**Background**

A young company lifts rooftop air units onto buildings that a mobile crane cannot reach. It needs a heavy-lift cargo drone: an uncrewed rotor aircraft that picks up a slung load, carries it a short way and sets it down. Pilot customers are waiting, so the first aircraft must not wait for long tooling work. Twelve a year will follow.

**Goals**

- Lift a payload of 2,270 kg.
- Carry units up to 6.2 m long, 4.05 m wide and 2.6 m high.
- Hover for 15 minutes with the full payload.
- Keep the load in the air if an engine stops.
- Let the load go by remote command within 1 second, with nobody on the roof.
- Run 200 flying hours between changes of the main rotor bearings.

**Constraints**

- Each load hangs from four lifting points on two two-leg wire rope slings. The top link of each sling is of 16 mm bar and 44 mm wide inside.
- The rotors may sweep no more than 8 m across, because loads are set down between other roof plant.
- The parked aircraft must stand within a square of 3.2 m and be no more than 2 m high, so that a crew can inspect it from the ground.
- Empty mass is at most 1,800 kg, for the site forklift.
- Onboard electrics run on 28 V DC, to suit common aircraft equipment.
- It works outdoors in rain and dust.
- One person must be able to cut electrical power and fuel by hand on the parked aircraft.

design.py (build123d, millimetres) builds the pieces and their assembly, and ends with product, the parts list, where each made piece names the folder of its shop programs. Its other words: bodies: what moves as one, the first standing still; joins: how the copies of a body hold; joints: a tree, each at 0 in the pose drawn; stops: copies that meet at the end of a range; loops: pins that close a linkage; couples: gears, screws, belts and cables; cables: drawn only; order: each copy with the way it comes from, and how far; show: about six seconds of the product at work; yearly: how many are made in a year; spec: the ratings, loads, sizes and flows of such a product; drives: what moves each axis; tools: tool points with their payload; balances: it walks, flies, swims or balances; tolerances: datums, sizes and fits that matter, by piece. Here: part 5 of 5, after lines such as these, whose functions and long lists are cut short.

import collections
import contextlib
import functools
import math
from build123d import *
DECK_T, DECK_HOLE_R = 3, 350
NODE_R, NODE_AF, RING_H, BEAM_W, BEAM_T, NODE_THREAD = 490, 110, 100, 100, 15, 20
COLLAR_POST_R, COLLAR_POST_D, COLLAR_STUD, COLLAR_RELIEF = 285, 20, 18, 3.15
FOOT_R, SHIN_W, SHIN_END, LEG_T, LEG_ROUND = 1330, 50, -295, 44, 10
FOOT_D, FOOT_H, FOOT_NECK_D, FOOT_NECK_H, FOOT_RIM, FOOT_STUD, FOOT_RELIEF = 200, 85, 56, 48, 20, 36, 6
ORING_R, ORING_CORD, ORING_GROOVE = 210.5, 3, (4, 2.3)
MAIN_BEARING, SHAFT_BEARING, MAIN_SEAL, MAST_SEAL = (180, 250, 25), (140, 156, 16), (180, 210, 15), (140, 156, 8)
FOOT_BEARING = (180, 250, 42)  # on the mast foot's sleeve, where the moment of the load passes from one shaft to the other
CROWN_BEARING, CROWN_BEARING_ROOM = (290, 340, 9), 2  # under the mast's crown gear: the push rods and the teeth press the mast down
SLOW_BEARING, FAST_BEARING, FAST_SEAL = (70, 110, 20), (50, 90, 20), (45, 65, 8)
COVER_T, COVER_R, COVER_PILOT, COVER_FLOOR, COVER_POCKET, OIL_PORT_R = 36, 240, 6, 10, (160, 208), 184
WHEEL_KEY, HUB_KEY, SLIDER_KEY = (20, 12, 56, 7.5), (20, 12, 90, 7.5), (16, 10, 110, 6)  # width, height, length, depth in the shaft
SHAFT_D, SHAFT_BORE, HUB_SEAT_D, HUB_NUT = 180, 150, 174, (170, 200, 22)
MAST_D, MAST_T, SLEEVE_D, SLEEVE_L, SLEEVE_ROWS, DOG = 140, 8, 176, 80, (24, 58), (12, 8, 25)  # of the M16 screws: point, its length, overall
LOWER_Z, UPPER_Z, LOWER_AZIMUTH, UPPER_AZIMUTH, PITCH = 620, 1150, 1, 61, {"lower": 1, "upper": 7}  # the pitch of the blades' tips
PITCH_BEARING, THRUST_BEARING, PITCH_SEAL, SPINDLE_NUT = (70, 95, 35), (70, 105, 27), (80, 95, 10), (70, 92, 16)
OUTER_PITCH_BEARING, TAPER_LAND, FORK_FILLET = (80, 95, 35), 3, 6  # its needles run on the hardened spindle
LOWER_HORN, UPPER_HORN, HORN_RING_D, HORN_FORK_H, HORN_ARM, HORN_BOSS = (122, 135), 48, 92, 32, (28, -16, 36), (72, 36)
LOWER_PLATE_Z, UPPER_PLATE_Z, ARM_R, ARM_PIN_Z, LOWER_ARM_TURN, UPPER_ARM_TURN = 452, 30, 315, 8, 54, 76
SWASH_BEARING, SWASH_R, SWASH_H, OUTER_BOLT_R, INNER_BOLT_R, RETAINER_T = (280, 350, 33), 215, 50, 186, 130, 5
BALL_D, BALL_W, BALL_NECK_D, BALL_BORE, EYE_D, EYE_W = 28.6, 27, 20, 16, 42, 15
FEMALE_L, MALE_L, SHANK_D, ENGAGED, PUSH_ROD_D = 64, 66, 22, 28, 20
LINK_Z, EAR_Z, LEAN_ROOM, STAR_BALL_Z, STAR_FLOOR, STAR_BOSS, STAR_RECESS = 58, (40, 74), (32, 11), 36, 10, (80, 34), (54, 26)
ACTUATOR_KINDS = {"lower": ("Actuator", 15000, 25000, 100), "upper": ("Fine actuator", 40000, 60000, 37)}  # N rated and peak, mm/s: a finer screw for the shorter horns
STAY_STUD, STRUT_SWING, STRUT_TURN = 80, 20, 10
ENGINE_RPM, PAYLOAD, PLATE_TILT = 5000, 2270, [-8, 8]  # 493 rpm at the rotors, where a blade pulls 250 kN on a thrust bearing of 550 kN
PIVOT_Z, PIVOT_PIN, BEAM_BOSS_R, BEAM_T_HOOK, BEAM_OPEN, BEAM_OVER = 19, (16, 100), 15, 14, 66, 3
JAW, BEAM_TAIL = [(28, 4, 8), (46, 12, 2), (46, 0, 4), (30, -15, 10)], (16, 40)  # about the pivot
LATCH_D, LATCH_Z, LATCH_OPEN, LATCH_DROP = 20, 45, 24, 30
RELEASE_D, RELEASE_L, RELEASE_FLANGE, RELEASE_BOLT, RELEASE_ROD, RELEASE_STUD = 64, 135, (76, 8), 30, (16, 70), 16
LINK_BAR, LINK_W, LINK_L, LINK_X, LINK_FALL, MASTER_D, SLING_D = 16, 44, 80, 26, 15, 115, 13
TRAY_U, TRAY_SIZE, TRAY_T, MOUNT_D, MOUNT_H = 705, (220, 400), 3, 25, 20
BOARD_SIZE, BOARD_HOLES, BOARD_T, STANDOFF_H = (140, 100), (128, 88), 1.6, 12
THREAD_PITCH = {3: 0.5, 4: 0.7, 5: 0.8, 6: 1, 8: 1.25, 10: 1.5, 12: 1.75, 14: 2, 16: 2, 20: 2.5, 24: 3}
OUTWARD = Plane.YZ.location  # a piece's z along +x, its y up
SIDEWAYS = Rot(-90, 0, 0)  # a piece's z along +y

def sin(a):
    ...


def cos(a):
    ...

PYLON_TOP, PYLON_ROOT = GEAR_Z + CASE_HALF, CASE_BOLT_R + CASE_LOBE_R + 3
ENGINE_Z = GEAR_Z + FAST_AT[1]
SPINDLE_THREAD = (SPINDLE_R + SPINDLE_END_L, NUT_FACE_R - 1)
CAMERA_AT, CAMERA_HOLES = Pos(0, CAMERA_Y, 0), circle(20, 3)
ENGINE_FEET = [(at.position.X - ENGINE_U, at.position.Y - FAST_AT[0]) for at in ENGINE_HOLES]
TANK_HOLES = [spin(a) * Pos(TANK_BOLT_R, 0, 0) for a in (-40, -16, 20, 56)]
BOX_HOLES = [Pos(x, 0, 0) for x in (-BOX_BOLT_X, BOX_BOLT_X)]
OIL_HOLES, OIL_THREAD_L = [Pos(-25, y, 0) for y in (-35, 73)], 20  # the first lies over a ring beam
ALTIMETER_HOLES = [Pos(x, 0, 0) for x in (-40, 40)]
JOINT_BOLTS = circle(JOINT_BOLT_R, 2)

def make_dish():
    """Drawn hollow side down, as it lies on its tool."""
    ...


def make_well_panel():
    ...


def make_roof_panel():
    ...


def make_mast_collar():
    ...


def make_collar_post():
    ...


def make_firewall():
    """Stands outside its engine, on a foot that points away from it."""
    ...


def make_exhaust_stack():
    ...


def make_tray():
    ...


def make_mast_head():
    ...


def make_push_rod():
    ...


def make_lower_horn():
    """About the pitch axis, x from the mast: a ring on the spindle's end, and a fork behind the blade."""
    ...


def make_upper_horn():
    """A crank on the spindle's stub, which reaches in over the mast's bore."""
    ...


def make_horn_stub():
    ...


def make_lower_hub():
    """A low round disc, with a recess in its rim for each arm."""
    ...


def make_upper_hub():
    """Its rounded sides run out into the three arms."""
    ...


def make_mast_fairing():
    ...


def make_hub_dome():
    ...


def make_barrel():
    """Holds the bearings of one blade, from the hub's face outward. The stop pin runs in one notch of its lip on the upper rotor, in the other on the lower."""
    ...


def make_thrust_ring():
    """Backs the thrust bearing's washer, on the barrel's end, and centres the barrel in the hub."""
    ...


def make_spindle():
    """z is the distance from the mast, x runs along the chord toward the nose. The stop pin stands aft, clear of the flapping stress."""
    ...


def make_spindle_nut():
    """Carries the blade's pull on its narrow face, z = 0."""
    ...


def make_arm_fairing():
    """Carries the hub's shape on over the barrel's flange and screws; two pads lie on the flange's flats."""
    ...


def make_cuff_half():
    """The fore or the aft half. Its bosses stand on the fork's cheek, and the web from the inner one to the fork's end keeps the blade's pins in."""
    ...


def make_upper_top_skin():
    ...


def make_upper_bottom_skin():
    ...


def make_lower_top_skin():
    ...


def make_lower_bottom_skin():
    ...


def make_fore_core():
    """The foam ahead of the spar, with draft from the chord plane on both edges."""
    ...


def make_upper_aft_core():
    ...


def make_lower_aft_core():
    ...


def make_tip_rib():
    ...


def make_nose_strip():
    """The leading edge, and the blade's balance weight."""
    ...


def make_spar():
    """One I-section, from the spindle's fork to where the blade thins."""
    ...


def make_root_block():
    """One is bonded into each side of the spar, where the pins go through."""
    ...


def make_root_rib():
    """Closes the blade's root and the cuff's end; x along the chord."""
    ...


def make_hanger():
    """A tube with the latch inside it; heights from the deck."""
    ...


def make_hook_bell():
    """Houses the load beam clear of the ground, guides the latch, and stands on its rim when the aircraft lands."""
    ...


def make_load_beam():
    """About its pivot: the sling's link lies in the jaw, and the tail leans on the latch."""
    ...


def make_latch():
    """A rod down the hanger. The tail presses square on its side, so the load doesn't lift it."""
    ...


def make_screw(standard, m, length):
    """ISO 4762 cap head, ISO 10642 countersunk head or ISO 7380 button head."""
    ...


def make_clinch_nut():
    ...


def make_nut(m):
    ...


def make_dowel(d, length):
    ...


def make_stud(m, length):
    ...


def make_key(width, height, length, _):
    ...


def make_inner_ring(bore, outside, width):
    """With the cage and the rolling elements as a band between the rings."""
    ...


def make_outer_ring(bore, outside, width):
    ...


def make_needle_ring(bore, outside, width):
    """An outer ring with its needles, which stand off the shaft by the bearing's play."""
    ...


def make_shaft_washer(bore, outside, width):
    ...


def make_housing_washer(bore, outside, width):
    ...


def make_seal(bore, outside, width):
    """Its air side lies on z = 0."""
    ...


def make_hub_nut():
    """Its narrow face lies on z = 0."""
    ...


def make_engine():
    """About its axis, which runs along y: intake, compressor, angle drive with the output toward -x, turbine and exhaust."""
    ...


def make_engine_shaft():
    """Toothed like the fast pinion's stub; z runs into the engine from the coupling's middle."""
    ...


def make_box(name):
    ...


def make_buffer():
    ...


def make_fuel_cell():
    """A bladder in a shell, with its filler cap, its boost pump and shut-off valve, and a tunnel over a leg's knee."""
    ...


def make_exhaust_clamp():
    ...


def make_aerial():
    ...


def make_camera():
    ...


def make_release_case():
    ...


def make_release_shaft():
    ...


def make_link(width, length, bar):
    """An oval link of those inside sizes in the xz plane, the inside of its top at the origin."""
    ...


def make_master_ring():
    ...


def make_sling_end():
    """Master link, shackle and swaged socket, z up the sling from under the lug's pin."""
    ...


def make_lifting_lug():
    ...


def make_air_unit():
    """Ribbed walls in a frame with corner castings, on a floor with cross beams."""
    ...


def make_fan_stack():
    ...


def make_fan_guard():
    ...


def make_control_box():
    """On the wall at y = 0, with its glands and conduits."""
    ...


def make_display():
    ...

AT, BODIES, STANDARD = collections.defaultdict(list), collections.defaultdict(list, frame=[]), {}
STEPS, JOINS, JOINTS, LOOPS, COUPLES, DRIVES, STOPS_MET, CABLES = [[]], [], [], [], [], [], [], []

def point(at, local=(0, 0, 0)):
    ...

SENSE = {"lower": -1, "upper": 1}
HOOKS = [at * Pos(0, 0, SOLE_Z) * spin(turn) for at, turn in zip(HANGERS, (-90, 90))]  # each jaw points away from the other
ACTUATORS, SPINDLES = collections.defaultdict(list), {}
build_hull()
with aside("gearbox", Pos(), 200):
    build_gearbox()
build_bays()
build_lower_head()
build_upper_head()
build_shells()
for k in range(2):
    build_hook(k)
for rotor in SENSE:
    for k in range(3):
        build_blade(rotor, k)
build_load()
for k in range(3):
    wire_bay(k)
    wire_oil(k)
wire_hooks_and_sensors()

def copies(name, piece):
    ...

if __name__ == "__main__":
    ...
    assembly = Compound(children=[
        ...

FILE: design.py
        *copies("Engine", make_engine()),  # Engine
        *copies("Engine shaft", make_engine_shaft()),  # Engine shaft
        *copies("Exhaust stack", make_exhaust_stack()),  # Exhaust stack
        *copies("Exhaust clamp", make_exhaust_clamp()),  # Exhaust clamp
        *copies("Fuel cell", make_fuel_cell()),  # Fuel cell
        *copies("Firewall", make_firewall()),  # Firewall
        *copies("Rubber buffer", make_buffer()),  # Rubber buffer
        *copies("Tray", make_tray()),  # Tray
        *copies("Battery", make_box("Battery")),  # Battery
        *copies("Actuator drive", make_box("Actuator drive")),  # Actuator drive
        *copies("Flight computer", make_box("Flight computer")),  # Flight computer
        *copies("Engine controller", make_box("Engine controller")),  # Engine controller
        *copies("Radio", make_box("Radio")),  # Radio
        *copies("Collar post", make_collar_post()),  # Collar post
        *copies("Mast collar", make_mast_collar()),  # Mast collar
        *copies("Hub key", make_key(*HUB_KEY)),  # Hub key
        *copies("Lower hub", make_lower_hub()),  # Lower hub
        *copies("Hub nut", make_hub_nut()),  # Hub nut
        *copies("Lower horn", make_lower_horn()),  # Lower horn
        *copies("Barrel", make_barrel()),  # Barrel
        *copies("Pitch bearing outer ring", make_outer_ring(*PITCH_BEARING)),  # Pitch bearing outer ring
        *copies("Pitch bearing inner ring", make_inner_ring(*PITCH_BEARING)),  # Pitch bearing inner ring
        *copies("Outer pitch bearing", make_needle_ring(*OUTER_PITCH_BEARING)),  # Outer pitch bearing
        *copies("Pitch seal", make_seal(*PITCH_SEAL)),  # Pitch seal
        *copies("Spindle", make_spindle()),  # Spindle
        *copies("Thrust ring", make_thrust_ring()),  # Thrust ring
        *copies("Thrust bearing shaft washer", make_shaft_washer(*THRUST_BEARING)),  # Thrust bearing shaft washer
        *copies("Thrust bearing housing washer", make_housing_washer(*THRUST_BEARING)),  # Thrust bearing housing washer
        *copies("Spindle nut", make_spindle_nut()),  # Spindle nut
        *copies("Mast fairing", make_mast_fairing()),  # Mast fairing
        *copies("Mast head", make_mast_head()),  # Mast head
        *copies("Upper hub", make_upper_hub()),  # Upper hub
        *copies("Upper horn", make_upper_horn()),  # Upper horn
        *copies("Push rod", make_push_rod()),  # Push rod
        *copies("Horn stub", make_horn_stub()),  # Horn stub
        *copies("Hub dome", make_hub_dome()),  # Hub dome
        *copies("Roof panel", make_roof_panel()),  # Roof panel
        *copies("Aerial", make_aerial()),  # Aerial
        *copies("Dish", make_dish()),  # Dish
        *copies("Well panel", make_well_panel()),  # Well panel
        *copies("Camera", make_camera()),  # Camera
        *copies("Arm fairing", make_arm_fairing()),  # Arm fairing
        *copies("Spar", make_spar()),  # Spar
        *copies("Root block", make_root_block()),  # Root block
        *copies("Fore core", make_fore_core()),  # Fore core
        *copies("Upper aft core", make_upper_aft_core()),  # Upper aft core
        *copies("Lower aft core", make_lower_aft_core()),  # Lower aft core
        *copies("Nose strip", make_nose_strip()),  # Nose strip
        *copies("Tip rib", make_tip_rib()),  # Tip rib
        *copies("Upper top skin", make_upper_top_skin()),  # Upper top skin
        *copies("Upper bottom skin", make_upper_bottom_skin()),  # Upper bottom skin
        *copies("Lower top skin", make_lower_top_skin()),  # Lower top skin
        *copies("Lower bottom skin", make_lower_bottom_skin()),  # Lower bottom skin
        *copies("Root rib", make_root_rib()),  # Root rib
        *copies("Cuff half", make_cuff_half()),  # Cuff half
        *copies("Hanger", make_hanger()),  # Hanger
        *copies("Hook bell", make_hook_bell()),  # Hook bell
        *copies("Load beam", make_load_beam()),  # Load beam
        *copies("Sling link", make_link(LINK_W, LINK_L, LINK_BAR)),  # Sling link
        *copies("Master ring", make_master_ring()),  # Master ring
        *copies("Latch", make_latch()),  # Latch
        *copies("Release actuator", make_release_case()),  # Release actuator
        *copies("Release shaft", make_release_shaft()),  # Release shaft
        *copies("Air unit", make_air_unit()),  # Air unit
        *copies("Fan stack", make_fan_stack()),  # Fan stack
        *copies("Fan guard", make_fan_guard()),  # Fan guard
        *copies("Control box", make_control_box()),  # Control box
        *copies("Display", make_display()),  # Display
        *copies("Lifting lug", make_lifting_lug()),  # Lifting lug
        *copies("Sling end", make_sling_end()),  # Sling end
        *copies("Button screw M5x8", make_screw("ISO7380", 5, 8)),  # Button screw M5x8
        *copies("Button screw M5x10", make_screw("ISO7380", 5, 10)),  # Button screw M5x10
        *copies("Button screw M5x14", make_screw("ISO7380", 5, 14)),  # Button screw M5x14
        *copies("Button screw M6x12", make_screw("ISO7380", 6, 12)),  # Button screw M6x12
        *copies("Cap screw M3x6", make_screw("ISO4762", 3, 6)),  # Cap screw M3x6
        *copies("Cap screw M4x14", make_screw("ISO4762", 4, 14)),  # Cap screw M4x14
        *copies("Cap screw M6x8", make_screw("ISO4762", 6, 8)),  # Cap screw M6x8
        *copies("Cap screw M6x12", make_screw("ISO4762", 6, 12)),  # Cap screw M6x12
        *copies("Cap screw M6x16", make_screw("ISO4762", 6, 16)),  # Cap screw M6x16

        *copies("Cap screw M6x20", make_screw("ISO4762", 6, 20)),  # Cap screw M6x20
        *copies("Cap screw M6x50", make_screw("ISO4762", 6, 50)),  # Cap screw M6x50
        *copies("Cap screw M6x120", make_screw("ISO4762", 6, 120)),  # Cap screw M6x120
        *copies("Cap screw M8x20", make_screw("ISO4762", 8, 20)),  # Cap screw M8x20
        *copies("Cap screw M8x25", make_screw("ISO4762", 8, 25)),  # Cap screw M8x25
        *copies("Cap screw M8x30", make_screw("ISO4762", 8, 30)),  # Cap screw M8x30
        *copies("Cap screw M8x35", make_screw("ISO4762", 8, 35)),  # Cap screw M8x35
        *copies("Cap screw M10x45", make_screw("ISO4762", 10, 45)),  # Cap screw M10x45
        *copies("Cap screw M10x60", make_screw("ISO4762", 10, 60)),  # Cap screw M10x60
        *copies("Cap screw M12x30", make_screw("ISO4762", 12, 30)),  # Cap screw M12x30
        *copies("Cap screw M12x40", make_screw("ISO4762", 12, 40)),  # Cap screw M12x40
        *copies("Cap screw M12x45", make_screw("ISO4762", 12, 45)),  # Cap screw M12x45
        *copies("Cap screw M12x80", make_screw("ISO4762", 12, 80)),  # Cap screw M12x80
        *copies("Cap screw M12x100", make_screw("ISO4762", 12, 100)),  # Cap screw M12x100
        *copies("Cap screw M16x50", make_screw("ISO4762", 16, 50)),  # Cap screw M16x50
        *copies("Cap screw M16x55", make_screw("ISO4762", 16, 55)),  # Cap screw M16x55
        *copies("Cap screw M16x60", make_screw("ISO4762", 16, 60)),  # Cap screw M16x60
        *copies("Cap screw M16x65", make_screw("ISO4762", 16, 65)),  # Cap screw M16x65
        *copies("Cap screw M20x80", make_screw("ISO4762", 20, 80)),  # Cap screw M20x80
        *copies("Clinch nut M5", make_clinch_nut()),  # Clinch nut M5
        *copies("Countersunk screw M4x10", make_screw("ISO10642", 4, 10)),  # Countersunk screw M4x10
        *copies("Countersunk screw M5x30", make_screw("ISO10642", 5, 30)),  # Countersunk screw M5x30
        *copies("Countersunk screw M5x40", make_screw("ISO10642", 5, 40)),  # Countersunk screw M5x40
        *copies("Dowel 8x24", make_dowel(8, 24)),  # Dowel 8x24
        *copies("Dowel 10x20", make_dowel(10, 20)),  # Dowel 10x20
        *copies("Dowel 12x24", make_dowel(12, 24)),  # Dowel 12x24
        *copies("Dowel 12x30", make_dowel(12, 30)),  # Dowel 12x30
        *copies("Dowel 12x32", make_dowel(12, 32)),  # Dowel 12x32
        *copies("Dowel 12x40", make_dowel(12, 40)),  # Dowel 12x40
        *copies("Dowel 12x60", make_dowel(12, 60)),  # Dowel 12x60
        *copies("Dowel 12x70", make_dowel(12, 70)),  # Dowel 12x70
        *copies("Dowel 12x90", make_dowel(12, 90)),  # Dowel 12x90
        *copies("Dowel 16x50", make_dowel(16, 50)),  # Dowel 16x50
        *copies("Dowel 16x100", make_dowel(16, 100)),  # Dowel 16x100
        *copies("Dowel 25x90", make_dowel(25, 90)),  # Dowel 25x90
        *copies("Lock nut M6", make_nut(6)),  # Lock nut M6
        *copies("Set screw M6x10", make_stud(6, 10)),  # Set screw M6x10
        *copies("Stay stud", make_stud(16, STAY_STUD)),  # Stay stud
        *copies("Thin nut M16", make_nut(16)),  # Thin nut M16
    ])

# 42CrMo4 is bought quenched and tempered. Screws from M8 up are class 12.9, and all that have no lock nut go in with thread locker.
# The faces of the input cases and their lids take flange sealant. The mast and pitch bearings are packed with grease.
# The main, foot, crown, mast and swash bearings and the mast's seal are made to order by a bearing maker.
# The barrels' screws are tightened by angle, to 130 kN.
ALU, HARD_ALU, SHEET_ALU, ALLOY = "aluminium 6061-T6", "aluminium 7075-T6", "aluminium 5052-H32", "alloy steel 42CrMo4"
SILVER, GREY, DARK, BLACK, BARE, STEEL, PLATED = "#b4b7bc paint", "#85868a paint", "#34322f paint", "#161616 paint", "aluminium", "steel", "zinc steel"
MADE = {
    (SHEET_ALU, SILVER): ["Hull pan", "Roof panel", "Mast collar"],
    (SHEET_ALU, GREY): ["Mast fairing", "Hub dome"],
    (SHEET_ALU, DARK): ["Tip rib", "Root rib"],
    (SHEET_ALU, "#d5d5d2 paint"): ["Well panel"],
    (SHEET_ALU, BARE): ["Tray"],
    (ALU, SILVER): ["Rail", "Ring node", "Ring beam", "Floor rib", "Engine bearer", "Leg knee", "Hanger rib", "Hanger knee", "Hanger bracket"],
    (ALU, BARE): ["Collar post", "Seal cap"],
    (ALU, BLACK): ["Foot"],
    (ALU, DARK): ["Upper top skin", "Upper bottom skin", "Lower top skin", "Lower bottom skin"],
    ("brass C360", DARK): ["Nose strip"],
    (HARD_ALU, SILVER): ["Leg"],
    (HARD_ALU, BLACK): ["Hook bell"],
    (HARD_ALU, GREY): ["Lower hub", "Upper hub"],
    (HARD_ALU, BARE): ["Gear case", "Case cover", "Input case", "Input lid", "Pylon", "Swash ring", "Link ring", "Star", "Outer retainer", "Inner retainer", "Foot plate", "Root block", "Spar"],
    ("case-hardening steel 16MnCr5", STEEL): ["Crown gear", "Pinion", "Input wheel", "Fast pinion"],
    (ALLOY, STEEL): ["Rotor shaft", "Mast foot", "Spindle", "Spindle nut", "Thrust ring", "Horn stub", "Lower horn", "Upper horn", "Gimbal ring", "Stay post", "Push rod", "Latch"],
    (ALLOY, PLATED): ["Mast", "Mast head", "Barrel", "Hanger"],
    (ALLOY, "blackened steel"): ["Load beam"],
    ("phosphor bronze", "phosphor bronze"): ["Slider"],
    ("stainless steel 304", "stainless steel"): ["Firewall", "Exhaust stack"],
    ("ASA", "#741a1e plastic"): ["Dish"],
    ("PA12", "#85868a paint"): ["Arm fairing", "Cuff half"],
    ("foam", "#34322f plastic"): ["Fore core", "Upper aft core", "Lower aft core"],  # rigid structural foam, black
    ("rubber EPDM", "black rubber"): ["Sole"],
    ("FR4", "green plastic"): ["Switch board"],
}


def thread(m, at, start, end, male=False, pitch=None):
    return {"male": male, "d": m, "pitch": pitch or THREAD_PITCH[m], "from": list((at * Pos(0, 0, start)).position), "to": list((at * Pos(0, 0, end)).position)}


def sold(name, material, finish, grams, *threads, **more):
    return {"bought": name, "material": material, "finish": finish, "grams": grams, **({"threads": list(threads)} if threads else {}), **more}


def sold_bearing(name, kind, size, grams):
    sold_as = "{} {} x {} x {}".format(kind, *size)
    return {f"{name} inner ring": sold(sold_as, "bearing steel", "chrome", round(0.6 * grams)), f"{name} outer ring": sold(sold_as, "bearing steel", "chrome", round(0.4 * grams))}


def sold_seal(size, grams):
    return sold("rotary shaft seal {} x {} x {}, type A, FKM".format(*size), "rubber FKM", "black rubber", grams)


def sold_key(size, grams):
    return sold("parallel key DIN6885 A {} x {} x {}, steel C45".format(*size), "steel C45", STEEL, grams)


def sold_box(name, grams):
    return sold(name, BARE, "#3c4046 paint", grams, *[thread(6, at, 0, 12) for at in BOX_HOLES])


ENGINE = f"turboshaft engine 540 kW at {ENGINE_RPM} rpm, with angle drive, overrunning clutch and 28 V 200 A starter-generator"
ACTUATOR, FINE_ACTUATOR = (f"roller screw actuator {rated / 1000:g} kN, {speed} mm/s, 145 mm stroke, 28 V 80 A brushless, with resolver, stroke sensor and brake" for _, rated, _, speed in ACTUATOR_KINDS.values())
JOINT, BRAKE = "telescopic universal joint 36 mm, 20 mm hexagon slide", "electromagnetic disc brake 120 N m, applied by 28 V 2 A, toothed hub"
THRUST, RELEASE = "cylindrical roller thrust bearing 81214, 70 x 105 x 27", "ball screw linear actuator 4 kN, 24 mm stroke, 28 V 14 A, spring return, with limit switch"
CROWN_THRUST = "needle roller thrust bearing with captive washers {} x {} x {}".format(*CROWN_BEARING)
FEMALE, MALE = "female rod end M16, wide ball, heavy series 60 kN", "male rod end M16, wide ball, heavy series 60 kN"
STOP, CARGO, RIGGING = "ground stop button, 40 mm mushroom head, sealed, 1 NC and 1 NO", "rooftop air unit on a container frame", "two-leg wire rope sling with master link, 4.75 t"
BOUGHT = {
    **sold_bearing("Main bearing", "full-complement cylindrical roller bearing NUP", MAIN_BEARING, 3900),
    **sold_bearing("Foot bearing", "cylindrical roller bearing N with crowned rollers", FOOT_BEARING, 5900),
    **sold_bearing("Mast bearing", "needle roller bearing", SHAFT_BEARING, 400),
    **sold_bearing("Pinion bearing", "cylindrical roller bearing NJ1014", SLOW_BEARING, 700),
    **sold_bearing("Input bearing", "cylindrical roller bearing NJ210", FAST_BEARING, 500),
    **sold_bearing("Swash bearing", "sealed four-point ball bearing", SWASH_BEARING, 6300),
    **sold_bearing("Pitch bearing", "needle roller bearing NKI", PITCH_BEARING, 740),
    "Outer pitch bearing": sold("needle roller bearing NK without inner ring {} x {} x {}".format(*OUTER_PITCH_BEARING), "bearing steel", "chrome", 430),
    "Crown bearing shaft washer": sold(CROWN_THRUST, "bearing steel", "chrome", 950),
    "Crown bearing housing washer": sold(CROWN_THRUST, "bearing steel", "chrome", 400),
    "Thrust bearing shaft washer": sold(THRUST, "bearing steel", "chrome", 540),
    "Thrust bearing housing washer": sold(THRUST, "bearing steel", "chrome", 280),
    "Main seal": sold_seal(MAIN_SEAL, 190), "Mast seal": sold_seal(MAST_SEAL, 40), "Input seal": sold_seal(FAST_SEAL, 25), "Pitch seal": sold_seal(PITCH_SEAL, 28),
    "Wheel key": sold_key(WHEEL_KEY, 97), "Hub key": sold_key(HUB_KEY, 162), "Slider key": sold_key(SLIDER_KEY, 134),
    "O-ring": {"bought": f"ORING {2 * ORING_R - ORING_CORD:g}x{ORING_CORD}"},
    "Circlip": sold("shaft circlip DIN 471 180 x 4, groove 175 x 4.15", "spring steel", "blackened steel", 200),
    "Hub nut": sold("slotted lock nut M170 x 3 with locking screw", "steel", STEEL, 1400, thread(HUB_NUT[0], Pos(), 0, HUB_NUT[2], pitch=3)),
    "Dog screw": sold("set screw with dog point ISO 4028 M16 x 25, 45H", "steel", "blackened steel", 28, thread(16, Pos(), 0, DOG[1] - DOG[2], True)),
    "Female rod end": sold(FEMALE, "steel", PLATED, 180, thread(16, OUTWARD, FEMALE_L, FEMALE_L - ENGAGED - 4)),
    "Male rod end": sold(MALE, "steel", PLATED, 165, thread(16, OUTWARD, EYE_D / 2 + 3, MALE_L, True)),
    "Female rod end ball": sold(FEMALE, "bearing steel", "chrome", 60), "Male rod end ball": sold(MALE, "bearing steel", "chrome", 60),
    "Actuator case": sold(ACTUATOR, BARE, "#26282c paint", 5600), "Actuator rod": sold(ACTUATOR, "steel", "chrome", 820), "Actuator ball": sold(ACTUATOR, "bearing steel", "chrome", 60),
    "Fine actuator case": sold(FINE_ACTUATOR, BARE, "#26282c paint", 5900), "Fine actuator rod": sold(FINE_ACTUATOR, "steel", "chrome", 820), "Fine actuator ball": sold(FINE_ACTUATOR, "bearing steel", "chrome", 60),
    "Joint sleeve": sold(JOINT, "steel", STEEL, 400, *[thread(6, at, 0, -12) for at in JOINT_BOLTS]),
    "Joint yoke": sold(JOINT, "steel", STEEL, 120, *[thread(6, at, -STAR_RECESS[1], 12 - STAR_RECESS[1]) for at in JOINT_BOLTS]),
    "Joint shaft": sold(JOINT, "steel", STEEL, 310), "Joint cross": sold(JOINT, "steel", STEEL, 45),
    "Engine": sold(ENGINE, "stainless steel", "stainless steel", 114000, *[thread(10, Pos(x, y, DECK_T - ENGINE_Z), 0, 22) for x, y in ENGINE_FEET]),
    "Engine shaft": sold(ENGINE, "steel", STEEL, 870),
    "Coupling": sold("gear coupling sleeve 1500 N m, 20 inner teeth of module 2", "steel", STEEL, 890),
    "Brake body": sold(BRAKE, "steel", "blackened steel", 2400), "Brake disc": sold(BRAKE, "steel", STEEL, 620),
    "Exhaust clamp": sold("exhaust band clamp 220 mm", "stainless steel", "stainless steel", 100),
    "Speed pickup": sold("magnetic speed pickup M12", "stainless steel", "stainless steel", 60, thread(12, Pos(), 0, -20, True)),
    "Oil union": sold("hose union M16", "steel", PLATED, 65, thread(16, Pos(), 0, -COVER_FLOOR, True)),
    "Breather": sold("gearbox breather M16", "steel", PLATED, 55, thread(16, Pos(), 0, -COVER_FLOOR, True)),
    "Drain plug": sold("magnetic drain plug M16", "steel", PLATED, 40, thread(16, Pos(), 0, -COVER_FLOOR, True)),
    "Oil unit": sold("oil pump 13 l/min with filter, chip detector, 9 kW cooler and fan, 28 V 20 A", BARE, BARE, 6000, *[thread(6, at, 0, OIL_THREAD_L) for at in OIL_HOLES]),
    "Fuel cell": sold("crash-resistant fuel cell 70 l, with vented filler, two pickups, 28 V 4 A boost pump and shut-off valve", "PA6", "#1e1e1e plastic", 6500, *[thread(6, at, DECK_T, DECK_T + 12) for at in TANK_HOLES]),
    "Battery": sold_box("aircraft battery LiFePO4 26 V 30 Ah, with protection, thermistor, bus contactor and fuses", 8500),
    "Grommet": sold("rubber grommet for a 40 mm hole, 40 x 34, 3 mm panel", "rubber", "black rubber", 6, flexible=True),
    "Actuator drive": sold_box("two-channel servo drive 28 V 2 x 130 A peak", 2200),
    "Flight computer": sold_box("flight computer with inertial unit, 28 V 1 A", 1100),
    "Engine controller": sold_box("engine control unit 28 V 3 A", 1300),
    "Radio": sold_box("command radio and satellite receiver 28 V 1 A", 550),
    "Radar altimeter": sold("radar altimeter 28 V 0.4 A", BARE, "#3c4046 paint", 350, *[thread(6, at, 0, 12) for at in ALTIMETER_HOLES]),
    "Aerial": sold("satellite and radio aerial, M16 stud", "ABS", "white plastic", 90, thread(16, Pos(), 0, -14, True)),
    "Camera": sold("load camera 28 V 0.2 A", BARE, "#d5d5d2 paint", 60, *[thread(4, at, 0, -7) for at in CAMERA_HOLES]),
    "Light strip": sold("LED light strip 28 V 2 A, cyan, in silicone", "silicone", "#9fe3ee plastic", 1400),
    "Rubber buffer": sold("rubber buffer 25 x 20, M6 stud and tapped hole", "rubber", "black rubber", 28, thread(6, Pos(), 0, -18, True), thread(6, Pos(), MOUNT_H, MOUNT_H - 6)),
    "Standoff": sold("brass board pillar M3 x 12 with stud", "brass", "brass", 2.7, thread(3, Pos(), 0, -6, True), thread(3, Pos(), STANDOFF_H, STANDOFF_H - 6)),
    "Stop button": sold(STOP, "PA6", "black plastic", 14, thread(22, Pos(), 0, -13, True, 1.5)), "Stop button head": sold(STOP, "PA6", "red plastic", 14),
    "Stop button nut": sold(STOP, "PA6", "grey plastic", 4, thread(22, Pos(), 0, 6, False, 1.5)), "Stop button contacts": sold(STOP, "PA6", "grey plastic", 28),
    "Release actuator": sold(RELEASE, BARE, SILVER, 1700), "Release shaft": sold(RELEASE, "steel", STEEL, 120, thread(10, Pos(), 0, -RELEASE_STUD, True)),
    "Sling link": sold(RIGGING, "steel", "stainless steel", 410, prop=True), "Master ring": sold(RIGGING, "steel", "stainless steel", 490, prop=True),
    "Sling end": sold(CARGO, "steel", "stainless steel", 6300, prop=True),
    "Air unit": sold(CARGO, "steel", "#9c9da1 paint", 1900000, prop=True), "Fan stack": sold(CARGO, "steel", "#c4c7cc paint", 90000, prop=True),
    "Fan guard": sold(CARGO, "steel", BLACK, 35000, prop=True), "Control box": sold(CARGO, "steel", "#a3a2a0 paint", 60000, prop=True),
    "Display": sold(CARGO, "glass", "#2b2b2b plastic", 500, prop=True), "Lifting lug": sold(CARGO, "steel", "#9c9da1 paint", 8500, prop=True),
}
PIECES = {name: {"folder": name.lower().replace(" ", "_"), "material": material, "finish": finish} for (material, finish), names in MADE.items() for name in names} | STANDARD | BOUGHT
PIECES["Foot"]["threads"] = [thread(24, Pos(), FOOT_RELIEF, FOOT_STUD, True)]
PIECES["Leg"]["threads"] = [thread(24, Pos(FOOT_R, SHIN_END) * SIDEWAYS, 0, FOOT_STUD + 5)]
PIECES["Collar post"]["threads"] = [thread(10, Pos(), -COLLAR_RELIEF, -COLLAR_STUD, True)]
PIECES["Pylon"]["threads"] = [thread(10, Pos(COLLAR_POST_R, PYLON_TOP) * SIDEWAYS, 0, -COLLAR_STUD - 2)]
PIECES["Spindle"]["threads"] = [thread(SPINDLE_NUT[0], Pos(), *SPINDLE_THREAD, True, 2)]
PIECES["Spindle nut"]["threads"] = [thread(SPINDLE_NUT[0], Pos(), 0, SPINDLE_NUT[2], pitch=2)]
PIECES["Ring node"]["threads"] = [thread(NODE_THREAD, Pos(), 0, -RING_H)]


def flight(turn, pitch, lean=0, heading=90, yaw=0, latch=0, beam=0, drop=0, seconds=1):
    move = {"lower rotor": -turn}
    for rotor, arm, reach in (("lower", LOWER_HORN[1], math.hypot(*LOWER_HORN)), ("upper", UPPER_HORN, UPPER_HORN)):
        phase = math.degrees(math.atan2(*LOWER_HORN[::-1])) if rotor == "lower" else -90  # from a blade to its link
        for name, base in ACTUATORS[rotor]:
            side = cos(math.degrees(math.atan2(base.position.Y, base.position.X)) - heading - phase)
            move[name] = round(SENSE[rotor] * arm * (sin(pitch - PITCH[rotor] + SENSE[rotor] * yaw) + sin(lean) * side * ARM_R / reach), 1)
    for k in (1, 2):
        move |= {f"latch {k}": latch, f"load beam {k}": beam, f"sling link {k}": drop}
    return {"move": move, "seconds": seconds, "steady": True}


product = {
    "name": "Coaxial heavy-lift cargo drone",
    "yearly": 12,
    "balances": True,
    "pieces": PIECES,
    "bodies": BODIES,
    "joins": JOINS,
    "joints": JOINTS,
    "loops": LOOPS,
    "couples": COUPLES,
    "stops": STOPS_MET,
    "drives": DRIVES,
    "tools": [{"on": f"Load beam-{k + 1}", "at": point(hook, (LINK_X, 0, PIVOT_Z + JAW[0][1])), "payload_kg": PAYLOAD / 2} for k, hook in enumerate(HOOKS)],
    "tolerances": {"together": [["Upper hub", "Mast head"], ["Rotor shaft", "Crown gear"], ["Mast foot", "Crown gear"], ["Input lid", "Input case"],
                                ["Spar", "Root block"], ["Spindle", "Spar"], ["Spindle", "Root block"], ["Hook bell", "Hanger"]]},  # their pin holes are reamed through both
    "cables": CABLES,
    "order": STEPS[0],
    "show": [
        flight(240, 11, lean=1.5),
        flight(480, 10, lean=4),
        flight(720, 10, lean=4, heading=160),
        flight(960, 10, lean=1.5, yaw=3),
        flight(1200, 3),
        flight(1320, 3, latch=LATCH_OPEN, seconds=0.5),
        flight(1440, 3, latch=LATCH_OPEN, beam=BEAM_OPEN, seconds=0.5),
        flight(1620, 8, latch=LATCH_OPEN, beam=BEAM_OPEN, drop=400, seconds=0.75),
    ],
    "spec": {"grams": 1580000, "volts": 28},
}
